We run driving experiments and build our own test rigs. We need a driving simulator whose seat pitches and rolls under a seated driver, facing a wheel, pedals and three screens.

1. Quantity: five rigs a year.
2. Motion: at least 3° of pitch each way about level and 9° of roll each way, with a 110 kg driver. Pitch speed at least 25°/s anywhere in that range. Sessions last up to two hours.
3. Loads: 1,200 N on the seat cushion; 300 N down on the wheel rim; 150 N forward or 90 N sideways on the gear knob; 400 N on the brake.
4. It must take our standard kit: a wheel base with two M6 threads 190 mm apart; a pedal set with four M6 threads on 110 x 280 mm; a gear shifter with a table clamp; three 24 inch screens, 560 x 365 mm, VESA 100.
5. Drivers vary. Pedal distance must adjust by 150 mm and screen height by 70 mm.
6. Floor space: 2.6 m long and 1.65 m wide, without trailing leads. It stands loose on a dry indoor floor and weighs no more than 135 kg without the driver.
7. Power comes from one 120 V, 15 A outlet. Our computer sends positions over USB.
8. Safety: a stop within reach of the driver's left hand cuts all drives, and nothing restarts by itself. Without power the seat must sink slowly. Keep 25 mm, the finger gap of ISO 13854, between the moving seat and the shifter's support.
9. One technician must be able to change a motor or its electronics with hand tools.
10. Cost: aim for US$4,000 a rig in materials and bought parts, not counting the kit in item 4.
11. Our workshop is a sheet and tube fabricator with one welder. There is no money for moulds or dies.

# The design

**What the driver asks of the motors**

A 110 kg driver weighs 1,080 N, with the centre of mass about 0.34 m above a pivot under the seat. The moving seat adds an estimated 22 kg at 0.3 m. At 10° of roll they pull with (1,080 x 0.34 + 216 x 0.3) x sin 10° = 75 N m. In pitch, a driver sitting 50 mm off balance adds 54 N m. The rest of the motors' torque is for acceleration and for the driver's push against the brake.

**Move the seat, not the cockpit**

Moving the wheel, pedals and screens with the driver would add some 50 kg and shake the screens. I move only the seat. The price is that the driver's hands and feet stay still while the shoulders move.

Two jacks under the seat could tilt it, but their levers are short. With 0.2 m behind the pivot, 377 N m of pitch would take 940 N from each. Two rods at the shoulders have a lever of about 0.66 m and need 286 N each. That allows cheap worm gearmotors in place of servo actuators, which serves the cost aim. Both rods together pitch the seat; against each other they roll it.

A ball joint under the seat would leave yaw free, since two rods block only two rotations. A bought drive-shaft universal joint blocks yaw and carries the weight. It sits 200 mm above the floor.

**Crank, ratio and motor**

The upper rod joints are 512 mm apart. With the rods' slope this gives a roll lever of about 0.25 m, or 4.4 mm of rod travel per degree. For 9° and a crank swing of ±40°, the crank must be at least 9 x 4.4 / sin 40° = 62 mm long. I take 70 mm, which gives about 10°.

For 25°/s at 3° forward the crank must turn at about 48 rpm. A 3,000 rpm motor through 60:1 gives 50 rpm, which leaves almost nothing for the speed lost under load; through 40:1 it gives 75. A 12 V, 250 W motor gives 0.8 N m, so the crank gets 0.8 x 40 x 0.65 = 21 N m, rated 20, and 30 at the current limit. Two cranks give 2 x 286 N x 0.66 m = 377 N m in pitch and 2 x 286 x 0.25 = 143 N m in roll, against the 75 needed to hold.

The crank is C45 with a key and a pinched hub, because its load reverses all the time. The rods are 25 x 2 mm tube, 916 mm between ball centres. Euler's load is about 24 kN, so buckling doesn't set the size; the bore leaves room for an insert with an M12 thread.

**Carrying the rods' force round to the pivot**

At the ends of the working travel, peak torque gives 30 / (0.07 x 0.74) = 580 N in a rod. In roll the rods work against each other, 512 mm apart, on hoop legs 410 mm apart, so a leg gets 580 x 512 / 410 = 724 N. At the upper recliner bolt that is at most 724 x 0.29 m = 210 N m. The 20 x 30 x 2 tube has about 1,400 mm³ there, so it sees 150 MPa against S235's 235. The load reverses, so fatigue at the bolt holes and the rungs' welds must still be worked out, and the tube thickened if that governs. The lean is fixed, since the rods hold the backrest.

Under the joint, two upright 30 x 40 x 2 beams span 340 mm between 5 mm side plates. Driver, seat and rod pull press on them with about 2,400 N. The rods also push the joint along the rig with 650 N, which shifts some 400 N to one beam. At mid-span that beam sees at most 136 N m upright and 28 N m lengthwise: 57 MPa.

The motors stand on an 18 mm plywood board, 1,220 x 680. Unlike a welded base, it takes a screw almost anywhere for electrics, and it's cheap. Alone it would be too soft: a rated pull of 480 N, 0.7 m behind the pedestal, would lift its tail about 24 mm. Two 60 x 15 steel tubes glued into its underside roughly triple the stiffness, and the lift falls to an estimated 8 mm.

**Stops and finger room**

Travel is limited by software. Four rubber buffers on the pedestal catch the seat's rails only beyond the cranks' whole range; their posts lean 14° so that a rolled rail lands flat. If a rolled seat sinks without power, it comes to rest at an estimated 15°.

There the thigh hoop comes nearest to the shifter's arm. The hoop stands on side tubes 40 mm high, which leaves about 28 mm of room. Tubes of 30 mm would leave about 19 and trap a finger. Foam hanging below the hoop would also come to an estimated 19 mm, so ahead of the seat's frame the cushion's underside is cut level with the hoop's. That gives back the missing 28 - 19 = 9 mm.

A crank's end passes 15 mm above the board. Low guards of folded sheet close off the cranks from behind and from the sides, up to 230 mm above the floor. At that height a rod's outside reaches about 348 mm off the middle when the seat rests at 15°. The side guards stand at 375 mm and are 1.5 mm thick, which leaves about 25 mm.

**A cockpit that stays put and adjusts**

Floor loops of 40 mm tube carry a 32 mm arch, and two plate ribs hold the wheel deck to it. A 300 N push is worst on the side of the rim, 135 mm off the middle. One rib then takes 300 x 195 / 120 = 488 N, 0.32 m behind the arch: 156 N m, or 174 MPa over the tube. At the braces the nearer arch leg sees 154 N m, or 116 MPa.

Braking with 400 N would slide the cockpit on its plastic glides, so a tie bar joins it to the pedestal. Its four holes give three steps of 25 mm, and the pedals have two steps of 55, half their own bolt spacing, so that hole rows are shared.

Three flat screens in a row need over 1,680 mm, more than the room allows. With the outer ones turned in by 39° the width is about 1,485. The masts slide on round posts and are pinned at three heights, 40 mm apart.

**Five a year without dies**

Nearly everything is S235 in stock tube and laser-cut plate, welded in simple jigs and powder coated. Sheet brackets are folded with standard tools. This asks for flat outlines, one bend radius in each tube, and vent holes where welds would seal a tube. Of the steel pieces, only cranks, spacers, sleeves and inserts need more machining than holes, threads and broken edges. Cranks, spacers and sleeves are zinc plated; tapped holes in coated plates are masked.

**Power, wiring and stopping**

Each motor draws 27 A rated and has its own 12 V, 47 A server supply, a cheap source of such current. A controller limits each motor to 40 A and reads a potentiometer on the crank shaft through a helical coupling. With 40 A a seat jammed near the parked position could load a rod with 1.7 kN, so between the working travel and that position the limit falls to 13 A. That leaves 1.7 x 13 / 40 = 0.55 kN. Every lead to a controller ends in a keyed plug.

The stop station stands on an ear of the wheel deck, to the driver's left. It opens a contactor that cuts both supplies and the wheel's adapter; only the start button closes it again. The controllers then brake the motors and short them, so that the seat can sink against its own generator if the worm runs back. Brake resistors on the pedestal take the returned energy.

**Assembly and service**

The pedestal, with its joint and buffers, goes on the board first, then supplies, seat, motors and cranks. Motor direction is checked with the rods off. The rods are set to equal length on the bench and fitted as complete pieces. The crank guards follow. The cockpit is tied on next; screens and shifter come last. A motor comes out after its side guard, the rod guards still to be added, its plug, its rod's pin, its crank, its sensor with strap and coupling, and two lug bolts.

**Check against the brief**

- Quantity: met; no piece needs its own die.
- Pitch: met, about 4.2° back and 3.4° forward of level. Roll: met, about 10° each way.
- Pitch speed: 34°/s or more at both ends at rated crank speed; to be tested with a driver. Two-hour heating: to be tested.
- 1,200 N on the seat: met; with all of it on one front corner, a seat channel sees 155 MPa. Wheel rim: met, 174 MPa in a deck rib.
- Gear knob: to be tested. The tubes see only about 40 MPa, but the 4 mm shelf beside the shifter's clamp and the grip of the clamps are unproven; the shelf must be worked out for 150 x 0.186 = 28 N m.
- Brake: to be tested. The tie bar is on the left only, so 400 N also turns the cockpit with 73 N m. If it gives way, a second bar must go on the right.
- Kit: met, with holes 190 mm apart for the wheel and on 110 x 280 mm for the pedals, VESA 100 plates and a shelf for the clamp. Adjustment: met, 185 mm at the pedals and 80 mm at the screens.
- Floor space: met, 2,275 x 1,485 mm. Mass: first estimate 108 kg, a fuller count about 123, both without guards on the rods; to be weighed with them.
- Outlet: met, 930 W or 7.8 A; 40 A in both motors adds 2 x 13 x 12 = 312 W before losses. The three screens' own leads end on the floor ahead of the rig, so three leads of 4.5 m come with each rig in their place. The longest way, from the left screen down the arch and back along the floor to the power strip, is about 3.2 m, and the strip has four free sockets. The model shows the screens' own leads. USB: met.
- Stop and restart: met, with the stop button about 115 mm from the rim's left side. Slow sinking: to be tested, and doubtful. The worm's lead angle is atan(1.25 / 14) = 5.1°, so friction above 0.09, common at rest, holds the seat up. It needs a steeper worm, or its maker's proof that this one runs back.
- Finger gap: to be measured on the first rig with a driver seated, whose weight may press the foam down. With the seat on its buffers steel keeps about 28 mm, and the cut foam an estimated 19 + 9 = 28 mm as well.
- Service with hand tools: met as drawn, with a motor of 3.7 kg; the rod guards must unscrew too.
- Cost: not costed; a priced parts list is needed before release.

Other weak spots: guarding of the rods is missed. They have no guards, and a hand can still reach a crank over its low ones, so people must keep clear behind the seat. Before release, fixed guards must close off the rods too from behind and from the sides, far enough out to clear their swing as the seat rolls. At 15° of roll a rod's top joint reaches about 450 mm off the middle, 110 mm beyond the board's edge. A frame for such guards, its hold on the board and the room that it leaves for the driver's elbows have to be worked out; the model doesn't have them. On the buffers a rod end tilts an estimated 14.9°, past its rated 13°. The slim spacers leave room for 19°, but the maker must confirm such a tilt, or the buffers must stand higher.

design.py (build123d, millimetres) builds the pieces and their assembly, and ends with product, the parts list, where each made piece names the folder of its shop programs. Its other words: bodies: what moves as one, the first standing still; joins: how the copies of a body hold; joints: a tree, each at 0 in the pose drawn; stops: copies that meet at the end of a range; loops: pins that close a linkage; couples: gears, screws, belts and cables; springs: their two ends; cables: drawn only; order: each copy with the way it comes from, and how far; show: about six seconds of the product at work; carries: the load of its use; yearly: how many are made in a year; spec: the ratings, loads, sizes and flows of such a product; drives: what moves each axis; tools: tool points with their payload; unit: two parts of one bought reducer or screw. Part 1 of 4:

FILE: design.py
"""Two-motor seat mover with a tubular cockpit. x forward, y to the driver's left, z up; the origin lies under the board's rear edge."""
import math
from functools import cache

from build123d import *


# ---- Baseboard and electrics
BOARD_L, BOARD_W, BOARD_T, BOARD_R = 1220, 680, 18, 5
T_NUT = {6: (7.5, 9, 19, 1.3), 8: (10, 11, 22, 1.6)}  # DIN 1624: barrel, its length, flange, its thickness
RECESS_D, RECESS_DEPTH, PILOT_D = 24, 2, 3
STIFFENER_W, STIFFENER_H, STIFFENER_L, STIFFENER_X, STIFFENER_Y = 60, 15, 940, 710, 185  # tubes let into the underside carry the rods' pull from the motors to the pedestal
GROOVE_PLAY, GROOVE_R = 0.4, 9
PAD_X, PAD_Y, PAD_L, PAD_W, PAD_T, PAD_R, PAD_SINK = 430, 25, 190, 174, 12, 6, 8.2
PAD_SCREWS = [(x, y) for x in (-80, 80) for y in (-72, 72)]
PCB_L, PCB_W, PCB_T, PCB_R, PCB_HOLE, PCB_LIFT, PCB_PILOT = 100, 80, 1.6, 2, 3.2, 5, 2
PCB_HOLES = [(x, y) for x in (-45, 45) for y in (-35, 35)]
PCB_AT = [(-25, -43), (8, 43)]  # right and left controller, on the pad
POWER_Y, CHOPPER_Y, USB_Y, SENSOR_AT = 22, -8, -24, (-30, -34)
XT60, XT30, MINI_USB, JST_XH = (8.4, 15.5, 7.5), (5.2, 10.2, 6.5), (4, 7.8, 6.5), (5.8, 9.9, 5)  # thickness, width and depth of the keyed connectors
SOCKET_PINS = {"Supply": (34, POWER_Y, 7.2, 2.7), "Motor": (-42, POWER_Y, 7.2, 2.7), "Chopper": (43.5, CHOPPER_Y, 5, 1.9)}  # place, pitch and hole
POWER_PLUG_L, SMALL_PLUG_L, SENSOR_SOCKET_L, SENSOR_PLUG_L, EDGE_PLUG_L, PLUG_GRIP = 22, 18, 7, 3, 20, 0.04
CARD_EDGE = (-12, 0, 19, 20.6, 8, 72)  # the supply's contacts
PSU_L, PSU_W, PSU_H, PSU_X, PSU_Y = 278, 55, 80, 608, (2, 105)
PSU_SCREWS = [(-8, -20), (PSU_L - 12, PSU_W / 2 + 8)]
STRIP_L, STRIP_W, STRIP_H, STRIP_X, STRIP_Y = 230, 54, 32, 925, -250
STRIP_SCREWS = [(-7, 0), (STRIP_L + 7, 15)]
MAINS_PLUG, SIGNAL_PLUG = (22, 27, 42), (8, 16, 38)  # thickness, width, length
NEMA_NOSE, IEC_NOSE, USB_NOSE = 16, 18, 12
SOCKET_X, ROCKER_AT = [20, 50, 80, 110, 138], (164, -6)
FERRITE_L, FERRITE_W, USB_CORD, EXTENSION_L = 32, 14, 4, 34
CONTACTOR_AT, CONTACTOR_BOX, CONTACTOR_SCREWS = (1070, 275), (120, 80, 60), [(-68, 0), (40, 48)]
ADAPTER_AT, ADAPTER_BOX, GLAND_L = (1330, 290), (150, 62, 36), 16  # the wheel's supply lies on the floor
RESISTOR_AT, RESISTOR_L, RESISTOR_W, RESISTOR_H, RESISTOR_TAB, RESISTOR_SCREWS = (932, 130), 110, 40, 20, 2, (-50, 50)  # the pedestal's sides take the brake resistors' heat
STOP_AT, STOP_BOX, STOP_SCREWS, STOP_BUTTONS = (1512, 178), (106, 68, 50), (-38, 38), (-28, 28)  # on the wheel deck, by the driver's left hand

# ---- Gearmotor; its own x runs along the motor, from the output shaft
SHAFT_X, SHAFT_Z, MOTOR_Y, MOTOR_TILT = 152, 120, 236, 15
WORM_Z, RATIO, WHEEL_D, WORM_D = 32, 40, 50, 14  # module 1.25
CASE_HALF, CASE_BORE, COVER_D, LUG_T, LUG_X, LUG_Z = 26, 58, 68, 12, 44, -61
CAN_D, CAN_FROM, CAN_TO, SHIELD_T = 76, 70, 170, 9
SHAFT_D, SHOULDER, JOURNAL_D, KEY_W, KEY_L, KEY_TOP, STUB_D, STUB_END = 17, 34, 20, 5, 18, 10.5, 8, 64
ANGLE_T, ANGLE_W, ANGLE_R, ANGLE_SPARE = 5, 36, 5, 5
REAR_ANGLE, FRONT_ANGLE = (67, 58, 32), (45, 36, 24)  # upright, foot, place of the foot's screw
REAR_SPARES, FRONT_SPARES = [(24, -9), (30, 9)], [(23, 10)]
STRAP_T, STRAP_W, STRAP_R, STRAP_Y, STRAP_H, STRAP_FOOT, STRAP_SCREWS = 1, 36, 1.5, 140, 124, 55, (34, 47)  # thin, so that it follows the shaft
POT_BUSH, POT_SHAFT, POT_PEG, POT_PEG_D = 10, 6.35, 9.5, 2.8  # M10 x 0.75 bush, quarter-inch shaft
POT_PLAY = 1.2  # the sensor is lined up in its holes before its nut is tightened
COUPLING_D, COUPLING_L, COUPLING_Y, COUPLING_SCREW, SHAFT_FLAT, SET_SCREW_L = 18, 25, 154, 3.5, 0.7, 5
COUPLING_HUB, COUPLING_PITCH, COUPLING_SLIT, COUPLING_TURNS = 7, 2, 0.8, 5  # the helix between the hubs keeps the gearhead's movement off the sensor's bush

# ---- Crank and pushrod; the cranks hang parked, 75 degrees short of mid-travel
CRANK_R, CRANK_W, CRANK_T, CRANK_TAIL, CRANK_SPARE, CRANK_PARKED = 70, 34, 12, 40, 6, 18
CRANK_MID, CRANK_SWING, CRANK_SPARE_X, KEYWAY_TOP = 75, 40, -31, 10.8  # keyway to DIN 6885
CRANK_HUB, CRANK_BOSS, CRANK_SLIT, PINCH_X = 20, (-25, 18), 1.5, -16  # the hub is longer on the inside, and an M8 screw draws it shut
CRANK_RATED, CRANK_PEAK = 20, 30  # N m
GUARD_T, GUARD_R, GUARD_TIP, GUARD_H, GUARD_X, GUARD_Y = 1.5, 2, 10, 212, 48, 375  # low guards behind and beside the cranks, a finger's room outside the rods' swing
SIDE_GUARD, REAR_GUARD = (70, 260), (40, 2 * GUARD_Y)  # foot and width
SIDE_GUARD_SCREWS, REAR_GUARD_SCREWS = [(50, y) for y in (-110, -80, 80, 110)], [(24, y) for y in (-300, -100, 100, 300)]
EYE_BOLT, BALL_D, BALL_W, EYE_D, EYE_W, EYE_L = 12, 22.2, 16, 32, 12, 50  # rod end SI12 to ISO 12240-4, series K
KEEPER = (13, 37, 3)  # a wide washer keeps the eye on its bolt
SPACER_L, SPACER_D, SPACER_TIP, SPACER_LAND, SPACER_BORE = 12, 20, 13.8, 3, 12.1  # the slim tip lets the eye tilt 19 degrees
TUBE_D, TUBE_WALL, INSERT_L, INSERT_FLANGE, INSERT_D = 25, 2, 30, 4, 20.6
LOWER_GAP, UPPER_GAP, STUD_L, STUD_FROM = 81, 103, 100, 30

# ---- Pedestal and universal joint
PIVOT_X, PIVOT_Z, SEAT_TILT = 1070, 200, 6
SIDE_T, SIDE_Y, SIDE_TOP, SIDE_LOW, SIDE_REAR, SIDE_FRONT = 5, 170, 200, 108, 868, 1330
FOOT_T, FOOT_W, FOOT_X, FOOT_HALF, FOOT_LAND, FOOT_BOLT_Y = 6, 44, (918, 1172), 185, 5, 135
FOOT_BOLTS = [(x, y) for x in FOOT_X for y in (-FOOT_BOLT_Y, FOOT_BOLT_Y)]
EARTH_Y, EARTH_LUG = 60, 18  # M4 earth screw in the front foot
LEG_BOLTS, EDGE_R = [(1222, 130), (1266, 130)], 6
UPPER_LEG_BOLT = (1264, 182)
LEG_REAR, LEG_KNEE, LEG_TOE, LEG_FRONT, LEG_SHOULDER, SIDE_SLOPE = 1200, 1255, 1312, 1332, 50, 30
BEAM_W, BEAM_H, WALL, VENT = 30, 40, 2, 5
PLATE_T, PIVOT_PLATE, CARRIER_PLATE = 8, (140, 96), (100, 226)
YOKE_H, YOKE_D, YOKE_T, YOKE_PCD = 42, 90, 10, 74.5  # drive-shaft joint with ISO 7646 flanges, 90 with 4 x M8
EAR_Y, EAR_T, EAR_R, CUP_D, TRUNNION_D, TRUNNION_L = 26, 12, 19, 24, 16, 10
BEAMS = [(955, 170), (PIVOT_X - 55, PIVOT_Z - YOKE_H - PLATE_T - BEAM_H / 2), (PIVOT_X + 55, PIVOT_Z - YOKE_H - PLATE_T - BEAM_H / 2), (1290, 173)]
BEAM_TURNS = (90, 0, 0, 0)  # the first beam lies flat, to pass over the brake resistors
BUFFER_D, BUFFER_H, BUFFER_STUD, BUFFER_Y = 40, 20, 12, 97  # on the first and last beam; they catch the seat's rails only beyond the cranks' whole range
BUFFER_POST_D, BUFFER_POST_L, BUFFER_TILT = 30, 16, 14  # the posts lean, so that the rolled seat lands flat

# ---- Seat; its own origin is the pivot
RAIL_W, RAIL_Y, RAIL_REAR, RAIL_FRONT, RAIL_PITCH = 30, 95, -240, 240, 25
FRAME_W, FRAME_H, FRAME_Y, FRAME_REAR, FRAME_FRONT = 20, 30, 205, -170, 155
SIDE_TUBE_H = 40  # the side tubes hold the thigh hoop a finger's room above the shifter arm when the seat lies on its buffers
CHANNEL_W, CHANNEL_T, KEY_HOLE = 30, 3, 15
FRAME_Z = YOKE_H + PLATE_T + RAIL_W
THIGH_X, THIGH_L = 110, 190  # the thigh hoop laps the side tubes
RUNG_D, RUNG_WALL, RUNG_VENT, BACK_RUNGS = 16, 1.5, 3, (170, 270, 375, 475)
PAN_T, PAN_W, PAN_ACCESS, PAN_VENT, PAN_VENTS = 2, 370, 130, 50, [(x, y) for x in (-100, -10, 80) for y in (-148, 148)]
PAN_CLAMPS = [(x, y) for x in (-100, 80) for y in (-60, 60)]  # holes by which the pan is screwed down on the mill
BACK_X, BACK_Z, BACK_LEAN = -157, 87, 16
HOOP_T, HOOP_R, HOOP_FOOT, HOOP_SHOULDER, HOOP_TOP, HOOP_TAPER = 32, 60, 100, 510, 775, 27
RECLINER_T, RECLINER_BOLTS = 5, (125, 325)  # the rods hold the backrest, so its lean is fixed
RECLINER_FOOT, RECLINER_ARM = [(-176, 84), (-70, 84), (-70, 110)], [(62, 130), (46, 340), (18, 340), (16, 60)]  # corners on the seat and on the backrest
BAR_S, BAR_HALF, BAR_H, BAR_T, BAR_STUD_Y = 614, 305, 50, 20, 42
BACKING_T, BACKING_H, BACKING_AT, SLEEVE_D, SLEEVE_BORE, SPIGOT_D = 10, 46, 22, 20, 10.5, 16
CRUSH_D, CRUSH_L, SLEEVE_PLAY = 14, 18.5, 0.5  # sleeves let the bolts clamp one wall of a tube without crushing it
BRACKET_T, BRACKET_R, BRACKET_W, BRACKET_Y, BRACKET_H, BRACKET_TIP, BRACKET_EYE, BRACKET_BOLTS = 5, 5, 34, 231, 47, 5, 30, (31, 57)
PIPING = 6  # the raised seam along each bolster
# Upholstery rows: place along it, half width, underside, centre panel, bolster's crest, y of the crest, y of the seam
CUSHION = [(-207, 228, 96, 165, 168, 195, 150), (-196, 250, 80, 185, 190, 215, 160), (-140, 256, 80, 190, 215, 220, 160), (-80, 256, 80, 160, 218, 222, 165),
           (-20, 256, 80, 138, 210, 222, 168), (40, 258, 80, 138, 208, 222, 168), (115, 262, 80, 158, 234, 222, 166), (170, 262, 83, 175, 241, 220, 165),
           (215, 260, 107, 182, 239, 220, 165), (285, 252, 110, 187, 212, 214, 165), (325, 236, 124, 183, 186, 200, 160), (348, 208, 142, 170, 168, 180, 150), (354, 185, 152, 161, 160, 165, 140)]
BACKREST = [(98, 254, -10, 96, 108, 218, 160), (150, 260, -10, 100, 159, 222, 160), (215, 263, -10, 102, 194, 224, 160), (255, 263, -6, 100, 190, 224, 160),
            (305, 256, -2, 96, 168, 220, 160), (360, 247, 0, 90, 134, 214, 160), (420, 244, 0, 84, 118, 212, 160), (500, 258, 0, 78, 134, 220, 160),
            (565, 262, 0, 74, 139, 222, 160), (610, 254, 0, 72, 127, 216, 155), (650, 224, 0, 70, 98, 186, 135), (690, 156, 0, 72, 76, 118, 80),
            (735, 126, 5, 80, 77, 92, 60), (780, 120, 11, 90, 86, 86, 56), (815, 114, 20, 95, 91, 82, 54), (848, 98, 32, 90, 86, 68, 44), (865, 72, 44, 76, 73, 50, 32), (870, 45, 54, 65, 64, 30, 20)]

# ---- Shifter arm
SOCKET_W, SOCKET_H, SOCKET_X0, SOCKET_LOW, SOCKET_TOP, KNOB_Z = 40, 35, 1300, 135, 200, 168
SOCKET_WALL, STUB_WALL, ARM_WALL, BOSS_W, BOSS_T = 4, 4, 3, 20, 8
SIDE_SCREW_Z, SIDE_SCREW_L, KNOB_THREAD = (148, 187), 16, 16  # two set screws press the stub against the leg
ARM_W, ARM_Z, ARM_RISE, ARM_FROM, ARM_TO, ARM_POST_X = 30, 221, 7, -17, 349, 1628
SHELF_T, SHELF_Z, SHELF_R, POST_VENT_X = 4, 521, 12, 45
SHELF_ARM_FROM, SHELF_ARM_TO, SHELF_ARM_YAW = -22, 270, 35  # it swings out from the post, clear of the driver's knee
SHELF = [(1340, -254), (1586, -254), (1586, -335), (1538, -421), (1340, -421)]
DASH_AT, DASH_YAW, DASH_HALF = (1426, -325), 37, 97
DASH_SCREWS = [(25, -45), (25, 45)]  # M4

# ---- Cockpit
LOOP_D, LOOP_Y, LOOP_REAR, LOOP_SEAM, LOOP_FRONT, LOOP_REAR_R, LOOP_FRONT_R = 40, 268, 1535, 1900, 2255, 150, 80
GLIDE_T, GLIDE_L, GLIDE_W, GLIDE_PEG = 3, 40, 22, 6  # saddle glides; their holes vent the loop for welding
REAR_GLIDES = [(LOOP_REAR, -70), (LOOP_REAR, 70), (1760, -LOOP_Y), (1760, LOOP_Y)]
FRONT_GLIDES = [(2120, -LOOP_Y), (2120, LOOP_Y)]
VENT_AT = 70
ARCH_D, ARCH_Y, ARCH_L, ARCH_R, ARCH_SLOPE = 32, 172, 764, 80, 45
BRACE_D, BRACE_FOOT, BRACE_UP = 25, 1705, 403
DECK_T, DECK_Z, DECK_R, DECK_NOSE_R = 4, 612, 6, 100
DECK_NOSE = [(1675, -130), (1765, -50), (1765, 50), (1675, 130)]
DECK_REAR = [(1570, 214), (1457, 214), (1440, 110), (1440, -110), (1512, -120), (1512, -182)]
DECK_WINDOW = (1560, 180, 90, 20)  # under the wheel's base: place, length, width, corner
DECK_BOLTS = [(1560, -95), (1560, 95)]  # M6 in the wheel's base
RIB_T, RIB_Y, RIB_REAR, RIB_TIP, RIB_SADDLE = 5, 60, 1500, 12, 28
TRAY_T, TRAY_REAR, TRAY_FRONT, TRAY_HALF, TRAY_LIP, TRAY_R = 3, 1830, 2170, 276, 25, 3
PEDAL_X, PEDAL_Y, PEDAL_HINGE, PEDAL_TRAVEL = 1985, (100, 0, -100), 32, 15
PEDAL_BOLTS, PEDAL_THREAD = [(x, y) for x in (0, 110) for y in (-140, 140)], 16  # M6 in the pedal base
PEDAL_STEP, TRAY_WINDOW = 55, (175, 260, 230, 20)  # the pedals come two steps nearer; the window lies under their base
TIE_W, TIE_T, TIE_REAR, TIE_FRONT, TIE_BOLT, TIE_STEP = 30, 5, 1294, 1590, (1314, 60), 25  # the cockpit comes three steps nearer
POST_X, POST_D, POST_TOP, POST_PIN, POST_PITCH = 1950, 28, 900, 800, 40
MAST_W, MAST_WALL, MAST_LOW, MAST_TOP, MAST_KNOB_Z = 35, 3, 620, 1032, 633
COLLAR_T, COLLAR_GAP, COLLAR_PLAY = 3, 2, 0.2  # the masts land on collars just under their lowest setting
STAND_W, STAND_WALL, STAND_LOW, STAND_R, STAND_REACH, SPARE_ARM_Z = 25, 1.5, 890, 75, 1982, 1008
SCREEN_W, SCREEN_H, SCREEN_T, SCREEN_BACK, SCREEN_X, SCREEN_Z, SCREEN_FOLD, SCREEN_GAP = 560, 365, 38, 58, 1762, 925, 39, 3  # level and symmetric
VESA, VESA_T, VESA_W, VESA_RISE, VESA_LAP, VESA_WINDOW = 100, 3, 140, 42, 5, 60  # VESA 100, M4
PANEL = (-259, 259, -157, 167)  # a screen's lit area
RIM_X, RIM_Z, RIM_D, RIM_GRIP, COLUMN_TILT = 1395, 749, 300, 30, 15
PULLEY_D, PINION_D, PINION_Z, BELT_X, BELT_W = 80, 16, 52, 110, 12
PADDLE_X, PADDLE_Y, PADDLE_T, PADDLE_TRAVEL = 45, 57, 3, 6
# Wheel base rows along the column: place, half width, ledge, half width of the hump, its top
WHEEL_SHELL = [(62, 122, -45, 94, 90), (92, 134, -28, 98, 92), (120, 138, -24, 100, 72), (150, 138, -22, 102, 58), (234, 125, -17, 90, 42), (275, 96, -20, 66, 20), (295, 58, -30, 36, -8)]
SHIFTER_AT, SHIFTER_YAW, LEVER_PIVOT, LEVER_THROW = (1242, -411, 589), 10, -60, 12
GATE_THROW, LANE_PITCH, LANE_W = 15, 15.5, 12
LEVER_D, KNOB_D, KNOB_CENTRE, CLAMP_X, JAW_GAP = 10, 46, 182, 130, 28
SPRING_Z, SPRING_FROM, SPRING_TO = 62, 5, 75  # pedal springs

# ---- Standard parts: across flats, head height, nut height, washer's bore, outside and thickness
HEX = {6: (10, 4, 5.2), 8: (13, 5.3, 6.8), 10: (16, 6.4, 8.4), 12: (18, 7.5, 10.8)}
NYLOC = {8: 9.2, 10: 11.4, 12: 14.4}
WASHER = {10: (10.5, 20, 2), 12: (13, 24, 2.5)}
LOCK = {6: (6.4, 10, 0.7), 8: (8.4, 13, 0.8), 12: (13, 19.5, 2.5)}
CLEAR = {4: 4.5, 6: 6.6, 8: 9, 10: 11}
SNUG = {8: 8.4, 12: 12.3}  # holes in which a bolt locates
WELD_NUT, WELD_NUT_PILOT = (14, 6.5), (10.5, 0.9)  # DIN 929 M8, and the hole and height of its collar

UP = (Align.CENTER, Align.CENTER, Align.MIN)
DOWN = (Align.CENTER, Align.CENTER, Align.MAX)
SIDES = (-1, 1)  # right, left
LEAD_IN = 0.5
EDGE_BREAK = 0.3  # milled on the open edges of pieces too large to tumble; it isn't drawn


def sin(degrees):
    return math.sin(math.radians(degrees))


def cos(degrees):
    return math.cos(math.radians(degrees))


def tan(degrees):
    return math.tan(math.radians(degrees))


def aim(at, z, x=None):
    """A place whose z axis points the given way."""
    return Location(Plane(origin=at, z_dir=z, x_dir=x))


def point(place, x=0, y=0, z=0):
    return (place * Pos(x, y, z)).position


def way(place, x=0, y=0, z=0):
    return point(place, x, y, z) - place.position


# ---- Frames and sizes that follow from the above
SEAT = Pos(PIVOT_X, 0, PIVOT_Z) * Rot(0, -SEAT_TILT, 0)
BACK_ON_SEAT = Pos(BACK_X, 0, BACK_Z) * Rot(0, -BACK_LEAN, 0)
BACK = SEAT * BACK_ON_SEAT
MOTORS = [Pos(SHAFT_X, s * MOTOR_Y, SHAFT_Z) * Rot(0, MOTOR_TILT, 0) for s in SIDES]
CRANKS = [aim((SHAFT_X, s * MOTOR_Y, SHAFT_Z), (0, s, 0), (-sin(CRANK_PARKED), 0, -cos(CRANK_PARKED))) for s in SIDES]
PINCH = aim((PINCH_X, CRANK_W / 2, CRANK_HUB / 2), (0, 1, 0), (1, 0, 0))
LOWER_BALLS = [c * Pos(CRANK_R, 0, SHOULDER + CRANK_HUB + SPACER_L + BALL_W / 2) for c in CRANKS]
UPPER_BALLS = [BACK * aim((-BAR_T - BRACKET_EYE, s * (BRACKET_Y + BRACKET_T + SPACER_L + BALL_W / 2), BAR_S), (0, s, 0), (1, 0, 0)) for s in SIDES]
ROD_L = (UPPER_BALLS[0].position - LOWER_BALLS[0].position).length
TUBE_L = round(ROD_L - LOWER_GAP - UPPER_GAP - 2 * INSERT_FLANGE)
RODS = [aim(a.position, b.position - a.position, (b.position - a.position).cross(Vector(0, 1, 0))) for a, b in zip(LOWER_BALLS, UPPER_BALLS)]
ROD_TOPS = [r * Pos(0, 0, ROD_L) * Rot(180, 0, 0) for r in RODS]
LUGS = [point(MOTORS[0], x, 0, LUG_Z) for x in (-LUG_X, LUG_X)]
ANGLES = [[aim((lug.X, s * MOTOR_Y + k * LUG_T / 2, BOARD_T), (0, 0, 1), (0, k, 0)) for s in SIDES for k in SIDES] for lug in LUGS]
ANGLE_SCREWS = [a * Pos(size[2], 0, 0) for places, size in zip(ANGLES, (REAR_ANGLE, FRONT_ANGLE)) for a in places]
STRAPS = [aim((SHAFT_X, s * STRAP_Y, BOARD_T), (0, 0, 1), (0, -s, 0)) for s in SIDES]
PAD = Pos(PAD_X, PAD_Y, BOARD_T)
PCBS = [PAD * Pos(x, y, PAD_T + PCB_LIFT) for x, y in PCB_AT]
PSUS = [Pos(PSU_X, y, BOARD_T) for y in PSU_Y]
PSU_INLET = aim((PSU_L, 0, 24), (1, 0, 0), (0, 1, 0))
SCREEN_INLETS = [aim((SCREEN_BACK, s * 140, -88), (1, 0, 0), (0, 0, 1)) for s in SIDES]  # mains, video
STRIP = Pos(STRIP_X, STRIP_Y, BOARD_T)
STRAP_FIXINGS = [s * Pos(x, 0, 0) for s in STRAPS for x in STRAP_SCREWS]
SIDE_GUARDS = [aim((GUARD_X + 2 + SIDE_GUARD[1] / 2, s * GUARD_Y, BOARD_T), (0, 0, 1), (0, -s, 0)) for s in SIDES]
REAR_GUARD_AT = aim((GUARD_X, 0, BOARD_T), (0, 0, 1), (-1, 0, 0))
GUARD_FIXINGS = [g * Pos(x, y, 0) for places, screws in ((SIDE_GUARDS, SIDE_GUARD_SCREWS), ([REAR_GUARD_AT], REAR_GUARD_SCREWS)) for g in places for x, y in screws]
CONTACTOR = Pos(*CONTACTOR_AT, BOARD_T)
UNIT_FIXINGS = [p * Pos(x, y, 0) for p, screws in (*[(p, PSU_SCREWS) for p in PSUS], (STRIP, STRIP_SCREWS), (CONTACTOR, CONTACTOR_SCREWS)) for x, y in screws]
PAD_FIXINGS = [PAD * Pos(x, y, 0) for x, y in PAD_SCREWS]
STIFFENERS = [(STIFFENER_X, s * STIFFENER_Y) for s in SIDES]
GROOVE = (STIFFENER_L + 2 * GROOVE_R + 2, STIFFENER_W + GROOVE_PLAY)
YOKES = [Pos(PIVOT_X, 0, PIVOT_Z), SEAT * aim((0, 0, 0), (0, 0, -1), (0, 1, 0))]
YOKE_HOLES = [(YOKE_PCD / 2 * cos(a), YOKE_PCD / 2 * sin(a)) for a in (45, 135, 225, 315)]
SEAT_BOLTS = [(x, s * RAIL_Y) for x in (FRAME_REAR, FRAME_FRONT) for s in SIDES]
FRAME_GAP = 2 * FRAME_Y - FRAME_W
HOOP_NECK = FRAME_Y - (HOOP_TOP - HOOP_SHOULDER) * tan(HOOP_TAPER)
HOOP_PATH = [(HOOP_FOOT, FRAME_Y), (HOOP_SHOULDER, FRAME_Y), (HOOP_TOP, HOOP_NECK)]
HOOP_PATH += [(s, -y) for s, y in HOOP_PATH[::-1]]
THIGH_PATH = [(0, -FRAME_Y), (THIGH_L, -FRAME_Y), (THIGH_L, FRAME_Y), (0, FRAME_Y)]
ON_BACK = aim((0, 0, 0), (-1, 0, 0), (0, 0, 1))  # lays a flat piece against the backrest, its x up along it
SOCKET_Y, SOCKET_MIDDLE = -(SIDE_Y + 2 * SIDE_T + SOCKET_H), SOCKET_H - ARM_W / 2
ARM_Y = SOCKET_Y + SOCKET_MIDDLE
STUB_X = SOCKET_X0 - (SOCKET_W - 2 * SOCKET_WALL - ARM_W) / 2
ARM = Pos(STUB_X, ARM_Y, ARM_Z) * Rot(0, -ARM_RISE, 0)
STUB_L = ARM_Z - ARM_W / 2 / cos(ARM_RISE) - SOCKET_LOW
ARM_POST_Z = ARM_Z + (ARM_POST_X - STUB_X) * tan(ARM_RISE) + ARM_W / 2 / cos(ARM_RISE)
SHELF_POST_L = SHELF_Z - ARM_W - ARM_POST_Z
SHELF_ARM = Pos(ARM_POST_X, ARM_Y, SHELF_Z - ARM_W / 2) * Rot(0, 0, 180 + SHELF_ARM_YAW)
LOOP_Z, LOOP_TOP = GLIDE_T + LOOP_D / 2, GLIDE_T + LOOP_D
REAR_LOOP, FRONT_LOOP = Pos(LOOP_SEAM, 0, LOOP_Z) * Rot(0, 0, 180), Pos(LOOP_SEAM, 0, LOOP_Z)
REAR_PEGS, FRONT_PEGS = [(LOOP_SEAM - x, y) for x, y in REAR_GLIDES], [(x - LOOP_SEAM, y) for x, y in FRONT_GLIDES]
REAR_LOOP_PATH = [(0, -LOOP_Y), (LOOP_SEAM - LOOP_REAR, -LOOP_Y), (LOOP_SEAM - LOOP_REAR, LOOP_Y), (0, LOOP_Y)]
FRONT_LOOP_PATH = [(0, -LOOP_Y), (LOOP_FRONT - LOOP_SEAM, -LOOP_Y), (LOOP_FRONT - LOOP_SEAM, LOOP_Y), (0, LOOP_Y)]
ARCH = aim((LOOP_FRONT, 0, LOOP_Z), (cos(ARCH_SLOPE), 0, sin(ARCH_SLOPE)), (-cos(ARCH_SLOPE), 0, sin(ARCH_SLOPE)))
ARCH_PATH = [(0, -ARCH_Y), (ARCH_L, -ARCH_Y), (ARCH_L, ARCH_Y), (0, ARCH_Y)]
ARCH_TOP = point(ARCH, ARCH_L)
BRACE_ENDS = [(Vector(BRACE_FOOT, s * LOOP_Y, LOOP_Z), point(ARCH, BRACE_UP) + Vector(0, s * ARCH_Y, 0)) for s in SIDES]
BRACES = [aim(a, (b - a).cross(Vector(1, 0, 0)).cross(b - a), b - a) for a, b in BRACE_ENDS]
BRACE_L = (BRACE_ENDS[0][1] - BRACE_ENDS[0][0]).length
BRACE_NOTCHES = [[(x, way(b.inverse(), *axis), d) for x, axis, d in ((0, (1, 0, 0), LOOP_D), (BRACE_L, way(ARCH, 1), ARCH_D))] for b in BRACES]  # place, axis, diameter
POST_Z = LOOP_Z + (LOOP_FRONT - POST_X) * tan(ARCH_SLOPE)
POST_NOTCH = (0, Vector(sin(ARCH_SLOPE), 0, cos(ARCH_SLOPE)), ARCH_D)
TRAY_Z = LOOP_TOP + TRAY_T
PEDALS = Pos(PEDAL_X, 0, TRAY_Z)
PEDAL_ARMS = [PEDALS * Pos(0, y, PEDAL_HINGE) for y in PEDAL_Y]
STAND_X = SCREEN_X + SCREEN_BACK + VESA_T + STAND_W / 2
STAND_TOP = MAST_TOP + STAND_W / 2
HINGE_Y = SCREEN_W / 2 + SCREEN_GAP
SCREENS = [Pos(SCREEN_X, 0, SCREEN_Z)] + [Pos(SCREEN_X, s * HINGE_Y, SCREEN_Z) * Rot(0, 0, s * SCREEN_FOLD) * Pos(0, s * HINGE_Y, 0) for s in SIDES]
STAND_CORNER = HINGE_Y + (STAND_X - SCREEN_X) * tan(SCREEN_FOLD / 2)
WING_L = STAND_CORNER + VESA_W / 2 + 10
STAND_PATH = [(-WING_L * sin(SCREEN_FOLD), -STAND_CORNER - WING_L * cos(SCREEN_FOLD)), (0, -STAND_CORNER), (0, STAND_CORNER), (-WING_L * sin(SCREEN_FOLD), STAND_CORNER + WING_L * cos(SCREEN_FOLD))]
SHORT_ARM_L, LONG_ARM_L = POST_X + MAST_W / 2 - STAND_X - STAND_W / 2, STAND_REACH - STAND_X - STAND_W / 2
VESA_HOLES = [(y, VESA_RISE + z) for y in (-VESA / 2, VESA / 2) for z in (-VESA / 2, VESA / 2)]
BEHIND = aim((0, 0, 0), (1, 0, 0), (0, 1, 0))  # lays a flat piece across the rig, its z forward
UPRIGHT = Rot(90, 0, 0)  # stands a flat piece up along the rig, its z to the right
COLUMN = Pos(RIM_X, 0, RIM_Z) * Rot(0, COLUMN_TILT, 0)
ON_DECK = Plane(COLUMN.inverse() * Pos(0, 0, DECK_Z + DECK_T))
SHIFTER = Pos(*SHIFTER_AT) * Rot(0, 0, SHIFTER_YAW)
SHELF_DROP = SHIFTER_AT[2] - SHELF_Z - SHELF_T
DASH = Pos(*DASH_AT, SHELF_Z + SHELF_T) * Rot(0, 0, DASH_YAW)
DASH_FIXINGS = [DASH * Pos(x, y, -SHELF_T) for x, y in DASH_SCREWS]
PADDLES = [Rot(a, 0, 0) * Pos(PADDLE_X, PADDLE_Y, 0) for a in (180, 0)]  # on the column: right, left
STOP = Pos(*STOP_AT, DECK_Z + DECK_T)
STOP_GLAND = aim((STOP_BOX[0] / 2, 0, 25), (1, 0, 0))
CONTACTOR_GLANDS = [aim((x, -CONTACTOR_BOX[1] / 2, 25), (0, -1, 0)) for x in (-40, -15, 10, 35)] + [aim((CONTACTOR_BOX[0] / 2, y, 25), (1, 0, 0)) for y in (-15, 15)]
ADAPTER = Pos(*ADAPTER_AT, 0)
ADAPTER_INLET = aim((0, 0, ADAPTER_BOX[2] / 2), (-1, 0, 0), (0, 0, 1))


# ---- Shapes that several pieces share
def box_section(w, h, wall=WALL):
    with BuildSketch() as s:
        RectangleRounded(w, h, wall + 1)
        RectangleRounded(w - 2 * wall, h - 2 * wall, 1, mode=Mode.SUBTRACT)
    return s.sketch


def channel_section(w, h, wall):
    with BuildSketch() as s:
        Rectangle(w, h, align=(Align.CENTER, Align.MIN))
        with Locations((0, wall)):
            Rectangle(w - 2 * wall, h, align=(Align.CENTER, Align.MIN), mode=Mode.SUBTRACT)
    return s.sketch


def ring(d, bore):
    with BuildSketch() as s:
        Circle(d / 2)
        Circle(bore / 2, mode=Mode.SUBTRACT)
    return s.sketch


def outline(corners, radius=0):
    with BuildSketch() as s:
        Polygon(*corners, align=None)
        if radius:
            fillet(s.vertices(), radius)
    return s.sketch


def turned(profile, axis=Axis.Z):
    """A profile of (radius, z), or of (x, radius) about the x axis, revolved."""
    with BuildPart() as p:
        revolve(Plane.XZ * outline(profile), axis)
    return p.part


def box_tube(w, h, start, end, holes=(), wall=WALL):
    """A tube along x, w wide and h high, with (x, diameter) holes through both walls."""
    with BuildPart() as p:
        extrude(Plane.YZ.offset(start) * box_section(w, h, wall), end - start)
        for x, d in holes:
            with Locations((x, 0, 0)):
                Cylinder(d / 2, 2 * h, mode=Mode.SUBTRACT)
    return p.part


def bent(section, corners, radius):
    """A section swept along straights and bends of one radius."""
    with BuildPart() as p:
        with BuildLine() as path:
            FilletPolyline(*corners, radius=radius)
        heading = Vector(corners[1]) - Vector(corners[0])
        sweep(Plane(corners[0], x_dir=Vector(0, 0, 1).cross(heading), z_dir=heading) * section, path.wire())
    return p.part


def from_below(tube, radius, places, d):
    """Holes through the lower wall of a tube whose axis lies at z = 0."""
    with BuildPart() as p:
        add(tube)
        with Locations(*[aim((x, y, -radius), (0, 0, -1)) for x, y in places]):
            Hole(d / 2, radius)
    return p.part


def notched(d, start, end, notches):
    """A round tube along x, fish-mouthed for the tubes that it meets."""
    with BuildPart() as p:
        extrude(Plane.YZ.offset(start) * ring(d, d - 2 * WALL), end - start)
        for x, axis, other in notches:
            with Locations(aim((x, 0, 0), axis)):
                Cylinder(other / 2, 4 * other, mode=Mode.SUBTRACT)
    return p.part


def plate(corners, thickness, holes=(), radius=0):
    """A flat piece with (x, y, diameter) holes."""
    with BuildPart() as p:
        extrude(outline(corners, radius), thickness, dir=(0, 0, 1))
        for x, y, d in holes:
            with Locations((x, y, thickness)):
                Hole(d / 2)
    return p.part


def corners_of(length, width):
    return [(-length / 2, -width / 2), (length / 2, -width / 2), (length / 2, width / 2), (-length / 2, width / 2)]


def windowed(part, x, length, width, r):
    """A flat piece with a window about its middle line."""
    with BuildPart() as p:
        add(part)
        with BuildSketch():
            with Locations((x, 0)):
                RectangleRounded(length, width, r)
        extrude(amount=PLATE_T, mode=Mode.SUBTRACT)
    return p.part


def angle(upright, foot, width, t, r, upright_holes, foot_holes, tip=0):
    """Sheet bent square: the foot runs along x, the upright along z; holes are (place, y, diameter)."""
    with BuildPart() as p:
        with BuildSketch(Plane.XZ) as s:
            Polygon((0, 0), (foot, 0), (foot, t), (t, t), (t, upright), (0, upright), align=None)
            fillet(s.vertices().sort_by_distance((t, t))[0], r)
            fillet(s.vertices().sort_by_distance((0, 0))[0], r + t)
        extrude(amount=width / 2, both=True)
        if tip:
            fillet(p.edges().filter_by(Axis.X).group_by(Axis.Z)[-1], tip)
        for z, y, d in upright_holes:
            with Locations(aim((0, y, z), (1, 0, 0))):
                Cylinder(d / 2, 3 * t, mode=Mode.SUBTRACT)
        for x, y, d in foot_holes:
            with Locations((x, y, 0)):
                Cylinder(d / 2, 3 * t, mode=Mode.SUBTRACT)
    return p.part


def block(x0, x1, y0, y1, z0, z1, r=0):
    with BuildPart() as p:
        with Locations((x0, y0, z0)):
            Box(x1 - x0, y1 - y0, z1 - z0, align=Align.MIN)
        if r:
            fillet(p.edges(), r)
    return p.part


def even(rows, count):
    """Rows at even steps, on curves that pass through the given ones and never overshoot them."""
    steps = [math.hypot(b[0] - a[0], max(abs(v - u) for u, v in zip(a[1:], b[1:]))) for a, b in zip(rows, rows[1:])]
    rates = [[(v - u) / h for u, v in zip(a, b)] for a, b, h in zip(rows, rows[1:], steps)]
    slopes = [rates[0], *([2 * p * q / (p + q) if p * q > 0 else 0 for p, q in zip(a, b)] for a, b in zip(rates, rates[1:])), rates[-1]]
    out = []
    for i in range(count):
        s, k = i * sum(steps) / (count - 1), 0
        while k < len(steps) - 1 and s > steps[k]:
            s, k = s - steps[k], k + 1
        t, h = s / steps[k], steps[k]
        out.append([(1 + 2 * t) * (1 - t) ** 2 * a + t * (1 - t) ** 2 * h * p + t * t * (3 - 2 * t) * b + t * t * (t - 1) * h * q for a, b, p, q in zip(rows[k], rows[k + 1], slopes[k], slopes[k + 1])])
    return out


def mirrored_face(plane, curves, middle):
    """A symmetric section: the Bezier curves of one half from the underside up, and the height of the top curve's control point over the middle."""
    at = plane.from_local_coords
    half = lambda side: [Edge.make_bezier(*[at((side * y, h)) for y, h in curve]) for curve in curves]
    (y0, h0), (y1, h1) = curves[0][0], curves[-1][-1]
    return Face(Wire([Edge.make_line(at((-y0, h0)), at((y0, h0))), *half(1), Edge.make_bezier(at((y1, h1)), at((0, middle)), at((-y1, h1))), *half(-1)[::-1]]))


def bolstered(plane, half, under, panel, crest, crest_y, seam_y):
    """A section of upholstery: flat behind, a piped bolster on each side, a crowned panel between the seams."""
    high, corner = crest - under, min(36, 0.3 * half)
    outer, inner = crest_y + PIPING / 2, crest_y - PIPING / 2
    curves = [[(half - corner, under), (half - 0.3 * corner, under), (half, under + 0.2 * high), (half, under + 0.6 * high)],
              [(half, under + 0.6 * high), (half, under + 0.85 * high), (0.4 * crest_y + 0.6 * half, crest), (outer, crest)],
              [(outer, crest), (crest_y, crest + PIPING / 3)], [(crest_y, crest + PIPING / 3), (inner, crest)],
              [(inner, crest), (0.4 * crest_y + 0.6 * seam_y, crest), (0.15 * crest_y + 0.85 * seam_y, 0.55 * panel + 0.45 * crest), (seam_y, panel)]]
    return mirrored_face(plane, curves, panel + min(10, 0.12 * high))


# ---- Baseboard and electrics
def board_holes():
    """Through holes for the T-nuts as (x, y, diameter), and the wood screws' pilots as (x, y)."""
    nuts = [(s.position.X, s.position.Y, T_NUT[6][0]) for s in ANGLE_SCREWS] + [(x, y, T_NUT[8][0]) for x, y in FOOT_BOLTS]
    return nuts, [(s.position.X, s.position.Y) for s in STRAP_FIXINGS + UNIT_FIXINGS + PAD_FIXINGS + GUARD_FIXINGS]


@cache
def make_baseboard():
    nuts, pilots = board_holes()
    with BuildPart() as p:
        with BuildSketch():
            RectangleRounded(BOARD_L, BOARD_W, BOARD_R, align=(Align.MIN, Align.CENTER))
        extrude(amount=BOARD_T)
        for x, y, d in nuts:
            with Locations(aim((x, y, 0), (0, 0, -1))):
                CounterBoreHole(d / 2, RECESS_D / 2, RECESS_DEPTH)
        with Locations(*pilots):
            Hole(PILOT_D / 2)
        with BuildSketch():
            with Locations(*STIFFENERS):
                RectangleRounded(*GROOVE, GROOVE_R)
        extrude(amount=STIFFENER_H, mode=Mode.SUBTRACT)
    return p.part


@cache
def make_board_stiffener():
    return box_tube(STIFFENER_W, STIFFENER_H, -STIFFENER_L / 2, STIFFENER_L / 2)


@cache
def make_controller_pad():
    with BuildPart() as p:
        with BuildSketch():
            RectangleRounded(PAD_L, PAD_W, PAD_R)
        extrude(amount=PAD_T)
        with Locations(*[(x, y, PAD_T) for x, y in PAD_SCREWS]):
            CounterSinkHole(CLEAR[4] / 2, PAD_SINK / 2, counter_sink_angle=90)
        with Locations(*[(x, y, PAD_T) for x, y in PCB_AT]), Locations(*PCB_HOLES):
            Hole(PCB_PILOT / 2)
    return p.part


@cache
def make_controller():
    pins = [(x, y + s * pitch / 2, d) for x, y, pitch, d in SOCKET_PINS.values() for s in SIDES]
    return plate(corners_of(PCB_L, PCB_W), PCB_T, [(x, y, PCB_HOLE) for x, y in PCB_HOLES] + pins, PCB_R)


def keyed(thickness, width, grip=0):
    """A connector's nose; its two cut corners let it in one way only. Its contacts are left out"""
    t, w = (thickness - grip) / 2 - 0.8, (width - grip) / 2 - 0.8
    return outline([(-t, -w), (t, -w), (t, w - 0.6 * t), (0.4 * t, w), (-0.4 * t, w), (-t, w - 0.6 * t)])


@cache
def make_nose(connector, length):
    """The half of a connector that enters; z = 0 meets the other half."""
    thickness, width, depth = connector
    with BuildPart() as p:
        Box(thickness, width, length, align=UP)
        extrude(keyed(thickness, width), depth, dir=(0, 0, -1))
    return p.part


@cache
def make_shroud(connector, length):
    """The half of a connector that receives; z = 0 meets the other half."""
    thickness, width, depth = connector
    with BuildPart() as p:
        Box(thickness, width, length, align=UP)
        extrude(keyed(thickness, width, PLUG_GRIP), depth + 0.5, dir=(0, 0, 1), mode=Mode.SUBTRACT)
    return p.part


@cache
def make_edge_plug():
    """It goes on the supply's card edge, and is shut at both ends of its slot."""
    tip, root, near, far, low, high = CARD_EDGE
    with BuildPart() as p:
        add(block(-EDGE_PLUG_L, 0, near - 5, far + 5, low - 4, high + 4, 1))
        add(block(tip - 0.5, root, near + PLUG_GRIP / 2, far - PLUG_GRIP / 2, low, high), mode=Mode.SUBTRACT)
    return p.part


@cache
def make_brake_resistor():
    with BuildPart() as p:
        Box(RESISTOR_L, RESISTOR_W, RESISTOR_TAB, align=UP)
        Box(RESISTOR_L - 22, RESISTOR_W, RESISTOR_H, align=UP)
        with Locations((0, 0, RESISTOR_H)), GridLocations(1, 6, 1, 6):
            Box(RESISTOR_L, 3, 4, mode=Mode.SUBTRACT)
        with Locations(*[(x, 0, RESISTOR_TAB) for x in RESISTOR_SCREWS]):
            Hole(CLEAR[4] / 2, RESISTOR_TAB)
    return p.part


@cache
def make_board_spacer():
    with BuildPart() as p:
        extrude(ring(6, PCB_HOLE), PCB_LIFT)
    return p.part

@cache
def make_power_supply():
    """A server supply on its narrow side: fans and edge contacts at the rear, inlet and handle at the front."""
    with BuildPart() as p:
        add(block(0, PSU_L, -PSU_W / 2, PSU_W / 2, 0, PSU_H, 1.5))
        with BuildSketch(Plane.YZ):
            with Locations((-5, 21), (-5, 59)):
                for d in (35, 27, 19):
                    add(ring(d, d - 5.5))
        extrude(amount=4, mode=Mode.SUBTRACT)
        add(block(*CARD_EDGE))
        extrude(PSU_INLET * appliance_nose(), IEC_NOSE + 1, dir=(-1, 0, 0), mode=Mode.SUBTRACT)
        with BuildSketch(Plane.YZ.offset(PSU_L)):
            with Locations((0, 60)), GridLocations(6, 6, 6, 4):
                Circle(2)
        extrude(amount=-12, mode=Mode.SUBTRACT)
        add(block(PSU_L, PSU_L + 9, 20, 25, 15, 65))
        with BuildSketch(Plane.XZ.offset(PSU_W / 2)):
            with Locations((PSU_L - 28, 45)), GridLocations(1, 8, 1, 4):
                SlotOverall(12, 3.5)
            with Locations((PSU_L / 2, PSU_H - 7)):
                Rectangle(PSU_L - 8, 0.8)
                with GridLocations(60, 1, 5, 1):
                    Rectangle(10, 5)
        extrude(amount=-1, mode=Mode.SUBTRACT)
        for x, y in PSU_SCREWS:
            add(block(x - 8, x + 8, y - 8, y + 7, 0, 2))
            with Locations((x, y, 2)):
                Hole(CLEAR[4] / 2, 3)
    return p.part


@cache
def make_power_strip():
    with BuildPart() as p:
        add(block(0, STRIP_L, -STRIP_W / 2, STRIP_W / 2, 0, STRIP_H, 4))
        with BuildSketch(Plane.XY.offset(STRIP_H)):
            with Locations(*[(x, 0) for x in SOCKET_X]):
                Ellipse(12.5, 17)
            with Locations(ROCKER_AT):
                Rectangle(15, 22)
        extrude(amount=-2, mode=Mode.SUBTRACT)
        with Locations((*ROCKER_AT, STRIP_H - 2)):
            Box(17, 24, 14, align=DOWN, mode=Mode.SUBTRACT)
        with BuildSketch(Plane.XY.offset(STRIP_H)):
            with Locations(*[(x, 0) for x in SOCKET_X]):
                add(mains_pins())
        extrude(amount=-NEMA_NOSE - 1, mode=Mode.SUBTRACT)
        for x, y in STRIP_SCREWS:
            add(block(x - 11, x + 11, y - 7, y + 7, 0, 2))
            with Locations((x, y, 2)):
                Hole(CLEAR[4] / 2, 3)
    return p.part


@cache
def make_strip_switch():
    with BuildPart() as p:
        extrude(Plane.YZ * outline([(-11, 0), (11, 0), (11, 3), (0, 4), (-11, 8)]), 7.5, both=True)
        Box(17, 24, 14, align=DOWN)
    return p.part


def glanded_box(size, glands):
    """A switch box with the seam of its lid, and its cable glands."""
    length, width, height = size
    with BuildPart() as p:
        add(block(-length / 2, length / 2, -width / 2, width / 2, 0, height, 5))
        with BuildSketch(Plane.XY.offset(height - 12)):
            Rectangle(length, width)
            RectangleRounded(length - 1, width - 1, 4.5, mode=Mode.SUBTRACT)
        extrude(amount=1, mode=Mode.SUBTRACT)
        with Locations(*glands):
            add(hexagon(10, 0, 4))
            add(turned([(0, 4), (7, 4), (7, 12), (5, GLAND_L), (0, GLAND_L)]))
    return p.part


@cache
def make_stop_box():
    with BuildPart() as p:
        add(glanded_box(STOP_BOX, [STOP_GLAND]))
        with Locations(*[(x, 0, 0) for x in STOP_SCREWS]):
            Cylinder(2, 9, align=UP, mode=Mode.SUBTRACT)
    return p.part


@cache
def make_start_button():
    """It lies below its collar, so that a blow at the stop doesn't press it."""
    return turned([(0, 0), (14, 0), (14, 10), (11.5, 10), (11.5, 8), (0, 8)])


@cache
def make_contactor_box():
    with BuildPart() as p:
        add(glanded_box(CONTACTOR_BOX, CONTACTOR_GLANDS))
        for x, y in CONTACTOR_SCREWS:
            add(block(x - 13, x + 13, y - 13, y + 13, 0, 2))
            with Locations((x, y, 2)):
                Hole(CLEAR[4] / 2, 3)
    return p.part


@cache
def make_wheel_adapter():
    length, width, height = ADAPTER_BOX
    with BuildPart() as p:
        add(block(0, length, -width / 2, width / 2, 0, height, 5))
        extrude(ADAPTER_INLET * appliance_nose(), IEC_NOSE + 1, dir=(1, 0, 0), mode=Mode.SUBTRACT)
        with Locations(aim((length, 0, height / 2), (1, 0, 0))):
            Cone(6, 4, GLAND_L, align=UP)
    return p.part


@cache
def make_stop_button():
    return turned([(0, 0), (14, 0), (14, 8), (9, 8), (9, 14), (20, 16), (20, 22), (12, 26), (0, 27)])


@cache
def make_remote():
    with BuildPart() as p:
        with BuildSketch():
            RectangleRounded(105, 54, 24)
        extrude(amount=22)
        fillet(p.edges().group_by(Axis.Z)[-1], 8)
        with BuildSketch(Plane.XY.offset(22)):
            with Locations((-35, 0), (-5, -9), (-5, 9)):
                SlotOverall(15, 9)
        extrude(amount=1.5)
        add(block(27.5, 28.5, -27, 27, 21, 22), mode=Mode.SUBTRACT)
    return p.part


@cache
def make_lamp():
    return turned([(0, 0), (3, 0), (3, 1), (2, 2), (0, 2.5)])


@cache
def make_ferrite():
    with BuildPart() as p:
        add(block(-FERRITE_L / 2, FERRITE_L / 2, -FERRITE_W / 2, FERRITE_W / 2, -FERRITE_W / 2, FERRITE_W / 2, 4))
        Cylinder(USB_CORD / 2, FERRITE_L, rotation=(0, 90, 0), mode=Mode.SUBTRACT)
    return p.part


def mains_pins():
    """NEMA 5-15."""
    with BuildSketch() as s:
        with Locations((-5, 6.35), (-5, -6.35)):
            Rectangle(6.3, 1.5)
        with Locations((6.9, 0)):
            Circle(2.4)
    return s.sketch


def appliance_nose():
    """IEC 60320 C13."""
    return outline([(-8, -11.5), (3, -11.5), (8, -6.5), (8, 6.5), (3, 11.5), (-8, 11.5)], 1.5)


def signal_nose(grip=0):
    """USB type A; the socket's springs grip it."""
    return outline(corners_of(4.5 - grip, 12 - grip))


def plug(thickness, width, length, nose, nose_length):
    """A moulded plug with its bend relief; z = 0 meets the socket's face."""
    with BuildPart() as p:
        add(block(-thickness / 2, thickness / 2, -width / 2, width / 2, 0, length - 10, thickness / 6))
        with Locations((0, 0, length - 10)):
            Cone(0.3 * thickness, 0.24 * thickness, 10, align=UP)
        extrude(nose, nose_length, dir=(0, 0, -1))
    return p.part


@cache
def make_mains_plug():
    return plug(*MAINS_PLUG, mains_pins(), NEMA_NOSE)


@cache
def make_appliance_plug():
    return plug(*MAINS_PLUG, appliance_nose(), IEC_NOSE)


@cache
def make_signal_plug():
    return plug(*SIGNAL_PLUG, signal_nose(), USB_NOSE)


@cache
def make_extension_socket():
    thickness, width, _ = SIGNAL_PLUG
    with BuildPart() as p:
        add(block(-thickness / 2, thickness / 2, -width / 2, width / 2, -EXTENSION_L, 0, thickness / 6))
        extrude(signal_nose(0.04), USB_NOSE + 1, dir=(0, 0, -1), mode=Mode.SUBTRACT)
    return p.part


@cache
def make_earth_lug():
    with BuildPart() as p:
        with BuildSketch():
            Circle(4.2)
            Rectangle(EARTH_LUG, 4, align=(Align.MIN, Align.CENTER))
            Circle(2.15, mode=Mode.SUBTRACT)
        extrude(amount=0.8)
        add(block(EARTH_LUG - 9, EARTH_LUG, -2.5, 2.5, 0, 5, 1.5))
    return p.part


@cache
def make_tube_plug(w, h, wall=WALL):
    """A ribbed insert for a cut tube end; z = 0 meets the end."""
    with BuildPart() as p:
        with BuildSketch():
            RectangleRounded(w, h, wall + 1)
        extrude(amount=3)
        chamfer(p.edges().group_by(Axis.Z)[-1], 1.5)
        extrude(box_section(w - 2 * wall, h - 2 * wall, 1.5), 10, dir=(0, 0, -1))
    return p.part


# ---- Gearmotor: one bought unit
def along_worm(profile):
    with BuildPart() as p:
        with Locations((0, 0, WORM_Z)):
            add(turned(profile, Axis.X))
    return p.part


def ball_bearing(bore, d, width, balls):
    step = (d - bore) / 2
    with BuildPart() as p:
        extrude(ring(bore + 0.55 * step, bore + 0.04), width)
        extrude(ring(d, d - 0.55 * step), width)
        with Locations((0, 0, width / 2)), PolarLocations((bore + d) / 4, balls):
            Sphere(0.3 * step)
    return p.part


@cache
def make_gear_case():
    with BuildPart() as p:
        with BuildSketch(Plane.XZ):
            with Locations((0, 1)):
                RectangleRounded(96, 88, 8)
        extrude(amount=CASE_HALF, both=True)
        add(along_worm([(-48, 0), (-48, 22), (-45, 25), (54, 25), (54, 38), (CAN_FROM - SHIELD_T, 38), (CAN_FROM - SHIELD_T, 0)]))
        for y, top in ((-17, 55), (0, 60), (17, 55)):
            add(block(-46, 54, y - 1.5, y + 1.5, 40, top))
        with BuildSketch(Plane.XZ):
            with Locations((-LUG_X - 4, LUG_Z + 6), (LUG_X - 4, LUG_Z + 6)):
                RectangleRounded(34, 36, 7)
            with Locations((-14, 66)):
                RectangleRounded(26, 26, 4)
            with Locations((-LUG_X, LUG_Z), (LUG_X, LUG_Z)):
                Circle(SNUG[8] / 2, mode=Mode.SUBTRACT)
            with Locations((-14, 68)):
                Circle(5.5, mode=Mode.SUBTRACT)
        extrude(amount=LUG_T / 2, both=True)
        with Locations((-41, 0, 35), (41, 0, 35)):
            Cylinder(3.5, 2 * CASE_HALF + 5, rotation=(90, 0, 0))
        Cylinder(CASE_BORE / 2, 3 * CASE_HALF, rotation=(90, 0, 0), mode=Mode.SUBTRACT)
        add(along_worm([(-44, 0), (-44, 11), (CAN_FROM, 11), (CAN_FROM, 0)]), mode=Mode.SUBTRACT)
    return p.part


@cache
def make_gear_cover():
    with BuildPart() as p:
        add(turned([(21, 12), (CASE_BORE / 2, 12), (CASE_BORE / 2, CASE_HALF), (COVER_D / 2 + 4, CASE_HALF), (COVER_D / 2 + 4, 29), (22, 29), (20, 32), (15, 32), (15, 24), (21, 24)]))
        with Locations((0, 0, 29)), PolarLocations(COVER_D / 2 - 1, 4, 45):
            Cylinder(3.5, 2.5, align=UP)
    return p.part


@cache
def make_output_bearing():
    return ball_bearing(JOURNAL_D, 42, 12, 9)  # 6004


@cache
def make_armature_bearing():
    return ball_bearing(8, 22, 7, 7)  # 608


@cache
def make_shaft_seal():
    return turned([(15, 0), (15, 7), (JOURNAL_D / 2 + 0.02, 7), (JOURNAL_D / 2 + 0.02, 1), (11.5, 1), (11.5, 5), (13.5, 5), (13.5, 0)])


@cache
def make_worm_wheel():
    with BuildPart() as p:
        with BuildSketch():
            Circle(WHEEL_D / 2 - 0.1)
            with PolarLocations(WHEEL_D / 2, RATIO):
                Rectangle(3, 1.7, mode=Mode.SUBTRACT)
        extrude(amount=7, both=True)
        Cylinder(13, 23.8)
        Cylinder(JOURNAL_D / 2, 24, mode=Mode.SUBTRACT)
    return p.part


@cache
def make_output_shaft():
    end = SHOULDER + CRANK_HUB
    with BuildPart() as p:
        add(turned([(0, -STUB_END), (STUB_D / 2 - 0.5, -STUB_END), (STUB_D / 2 - 0.01, 0.5 - STUB_END), (STUB_D / 2 - 0.01, -SHOULDER), (JOURNAL_D / 2, -SHOULDER), (JOURNAL_D / 2, SHOULDER),
                    (SHAFT_D / 2 - 0.01, SHOULDER), (SHAFT_D / 2 - 0.01, end - 0.5), (SHAFT_D / 2 - 0.5, end), (0, end)]))
        add(block(SHAFT_D / 2 - 3, SHAFT_D, -KEY_W / 2, KEY_W / 2, SHOULDER, SHOULDER + KEY_L), mode=Mode.SUBTRACT)
        add(block(-STUB_D, SHAFT_FLAT - STUB_D / 2, -STUB_D, STUB_D, -STUB_END, 16 - STUB_END), mode=Mode.SUBTRACT)
    return p.part


@cache
def make_crank_key():
    return block(SHAFT_D / 2 - 3, KEY_TOP, -KEY_W / 2, KEY_W / 2, 0, KEY_L)


@cache
def make_motor_can():
    return along_worm([(CAN_FROM, 35), (CAN_FROM, CAN_D / 2), (CAN_TO, CAN_D / 2), (CAN_TO, 35)])


@cache
def make_magnet():
    with BuildPart() as p:
        with BuildSketch(Plane.YZ.offset(80)):
            add(ring(70, 55.5))
            Polygon((0, 0), (120, 50), (-120, 50), align=None, mode=Mode.INTERSECT)
        extrude(amount=58)
    return p.part


@cache
def make_drive_shield():
    return along_worm([(CAN_FROM - SHIELD_T, 11), (CAN_FROM - SHIELD_T, 39), (CAN_FROM, 39), (CAN_FROM, 35), (CAN_FROM + 2, 35), (CAN_FROM + 2, 31), (CAN_FROM - 2, 31), (CAN_FROM - 2, 11)])


@cache
def make_brush_shield():
    with BuildPart() as p:
        add(along_worm([(CAN_TO - 2, 11), (CAN_TO - 2, 35), (CAN_TO, 35), (CAN_TO, 38.5), (CAN_TO + SHIELD_T - 2, 38.5), (CAN_TO + SHIELD_T, 36), (CAN_TO + SHIELD_T, 0), (CAN_TO + 6, 0), (CAN_TO + 6, 11)]))
        with BuildSketch(Plane.YZ.offset(CAN_TO + SHIELD_T)):
            with Locations((-30, WORM_Z), (30, WORM_Z)):
                RegularPolygon(4.5, 6)
            with Locations((0, WORM_Z - 18)):
                SlotOverall(24, 10)  # the grommet of the motor's two leads
        extrude(amount=3)
    return p.part


@cache
def make_brush_holder():
    with BuildPart() as p:
        add(along_worm([(CAN_TO - 6, 14), (CAN_TO - 6, 34), (CAN_TO - 2, 34), (CAN_TO - 2, 14)]))
        for z0, z1 in ((12.1, 32), (-32, -12.1)):
            add(block(CAN_TO - 19, CAN_TO - 6, -4, 4, WORM_Z + z0, WORM_Z + z1))
    return p.part


@cache
def make_armature():
    """Shaft, worm and slotted core; the worm is drawn inside its pitch diameter."""
    crest, root = WORM_D / 2 - 0.1, WORM_D / 2 - 1.6
    worm = [(x + dx, r) for x in range(-20, 20, 4) for dx, r in ((0, root), (0.7, crest), (2.3, crest), (3, root))]
    with BuildPart() as p:
        add(turned([(-43.5, 0), (-43.5, 4), (-36.9, 4), (-36.9, root), *worm, (60.9, root), (60.9, 4), (CAN_TO + 5, 4), (CAN_TO + 5, 0)], Axis.X))
        with BuildSketch(Plane.YZ.offset(82)):
            Circle(27)
            with PolarLocations(22, 12):
                Rectangle(12, 3, mode=Mode.SUBTRACT)
        extrude(amount=54)
    return p.part


@cache
def make_armature_winding():
    with BuildPart() as p:
        add(turned([(73, 4), (73, 18), (77, 23), (82, 23), (82, 4)], Axis.X))
        add(turned([(136, 4), (136, 23), (141, 23), (146, 16), (148, 12), (CAN_TO - 6.5, 12), (CAN_TO - 6.5, 4)], Axis.X))
        with BuildSketch(Plane.YZ.offset(82)):
            with PolarLocations(19.5, 12):
                Rectangle(6, 2.8)
        extrude(amount=54)
    return p.part


# ---- Motor mounts and position sensors
REAR_ANGLE_HOLES, FRONT_ANGLE_HOLES = [([(lug.Z - BOARD_T, 0, SNUG[8]), *[(z, y, ANGLE_SPARE) for z, y in spares]], [(size[2], 0, CLEAR[6])])
                                       for lug, spares, size in zip(LUGS, (REAR_SPARES, FRONT_SPARES), (REAR_ANGLE, FRONT_ANGLE))]


@cache
def make_rear_angle():
    return angle(*REAR_ANGLE[:2], ANGLE_W, ANGLE_T, ANGLE_R, *REAR_ANGLE_HOLES)


@cache
def make_front_angle():
    return angle(*FRONT_ANGLE[:2], ANGLE_W, ANGLE_T, ANGLE_R, *FRONT_ANGLE_HOLES)
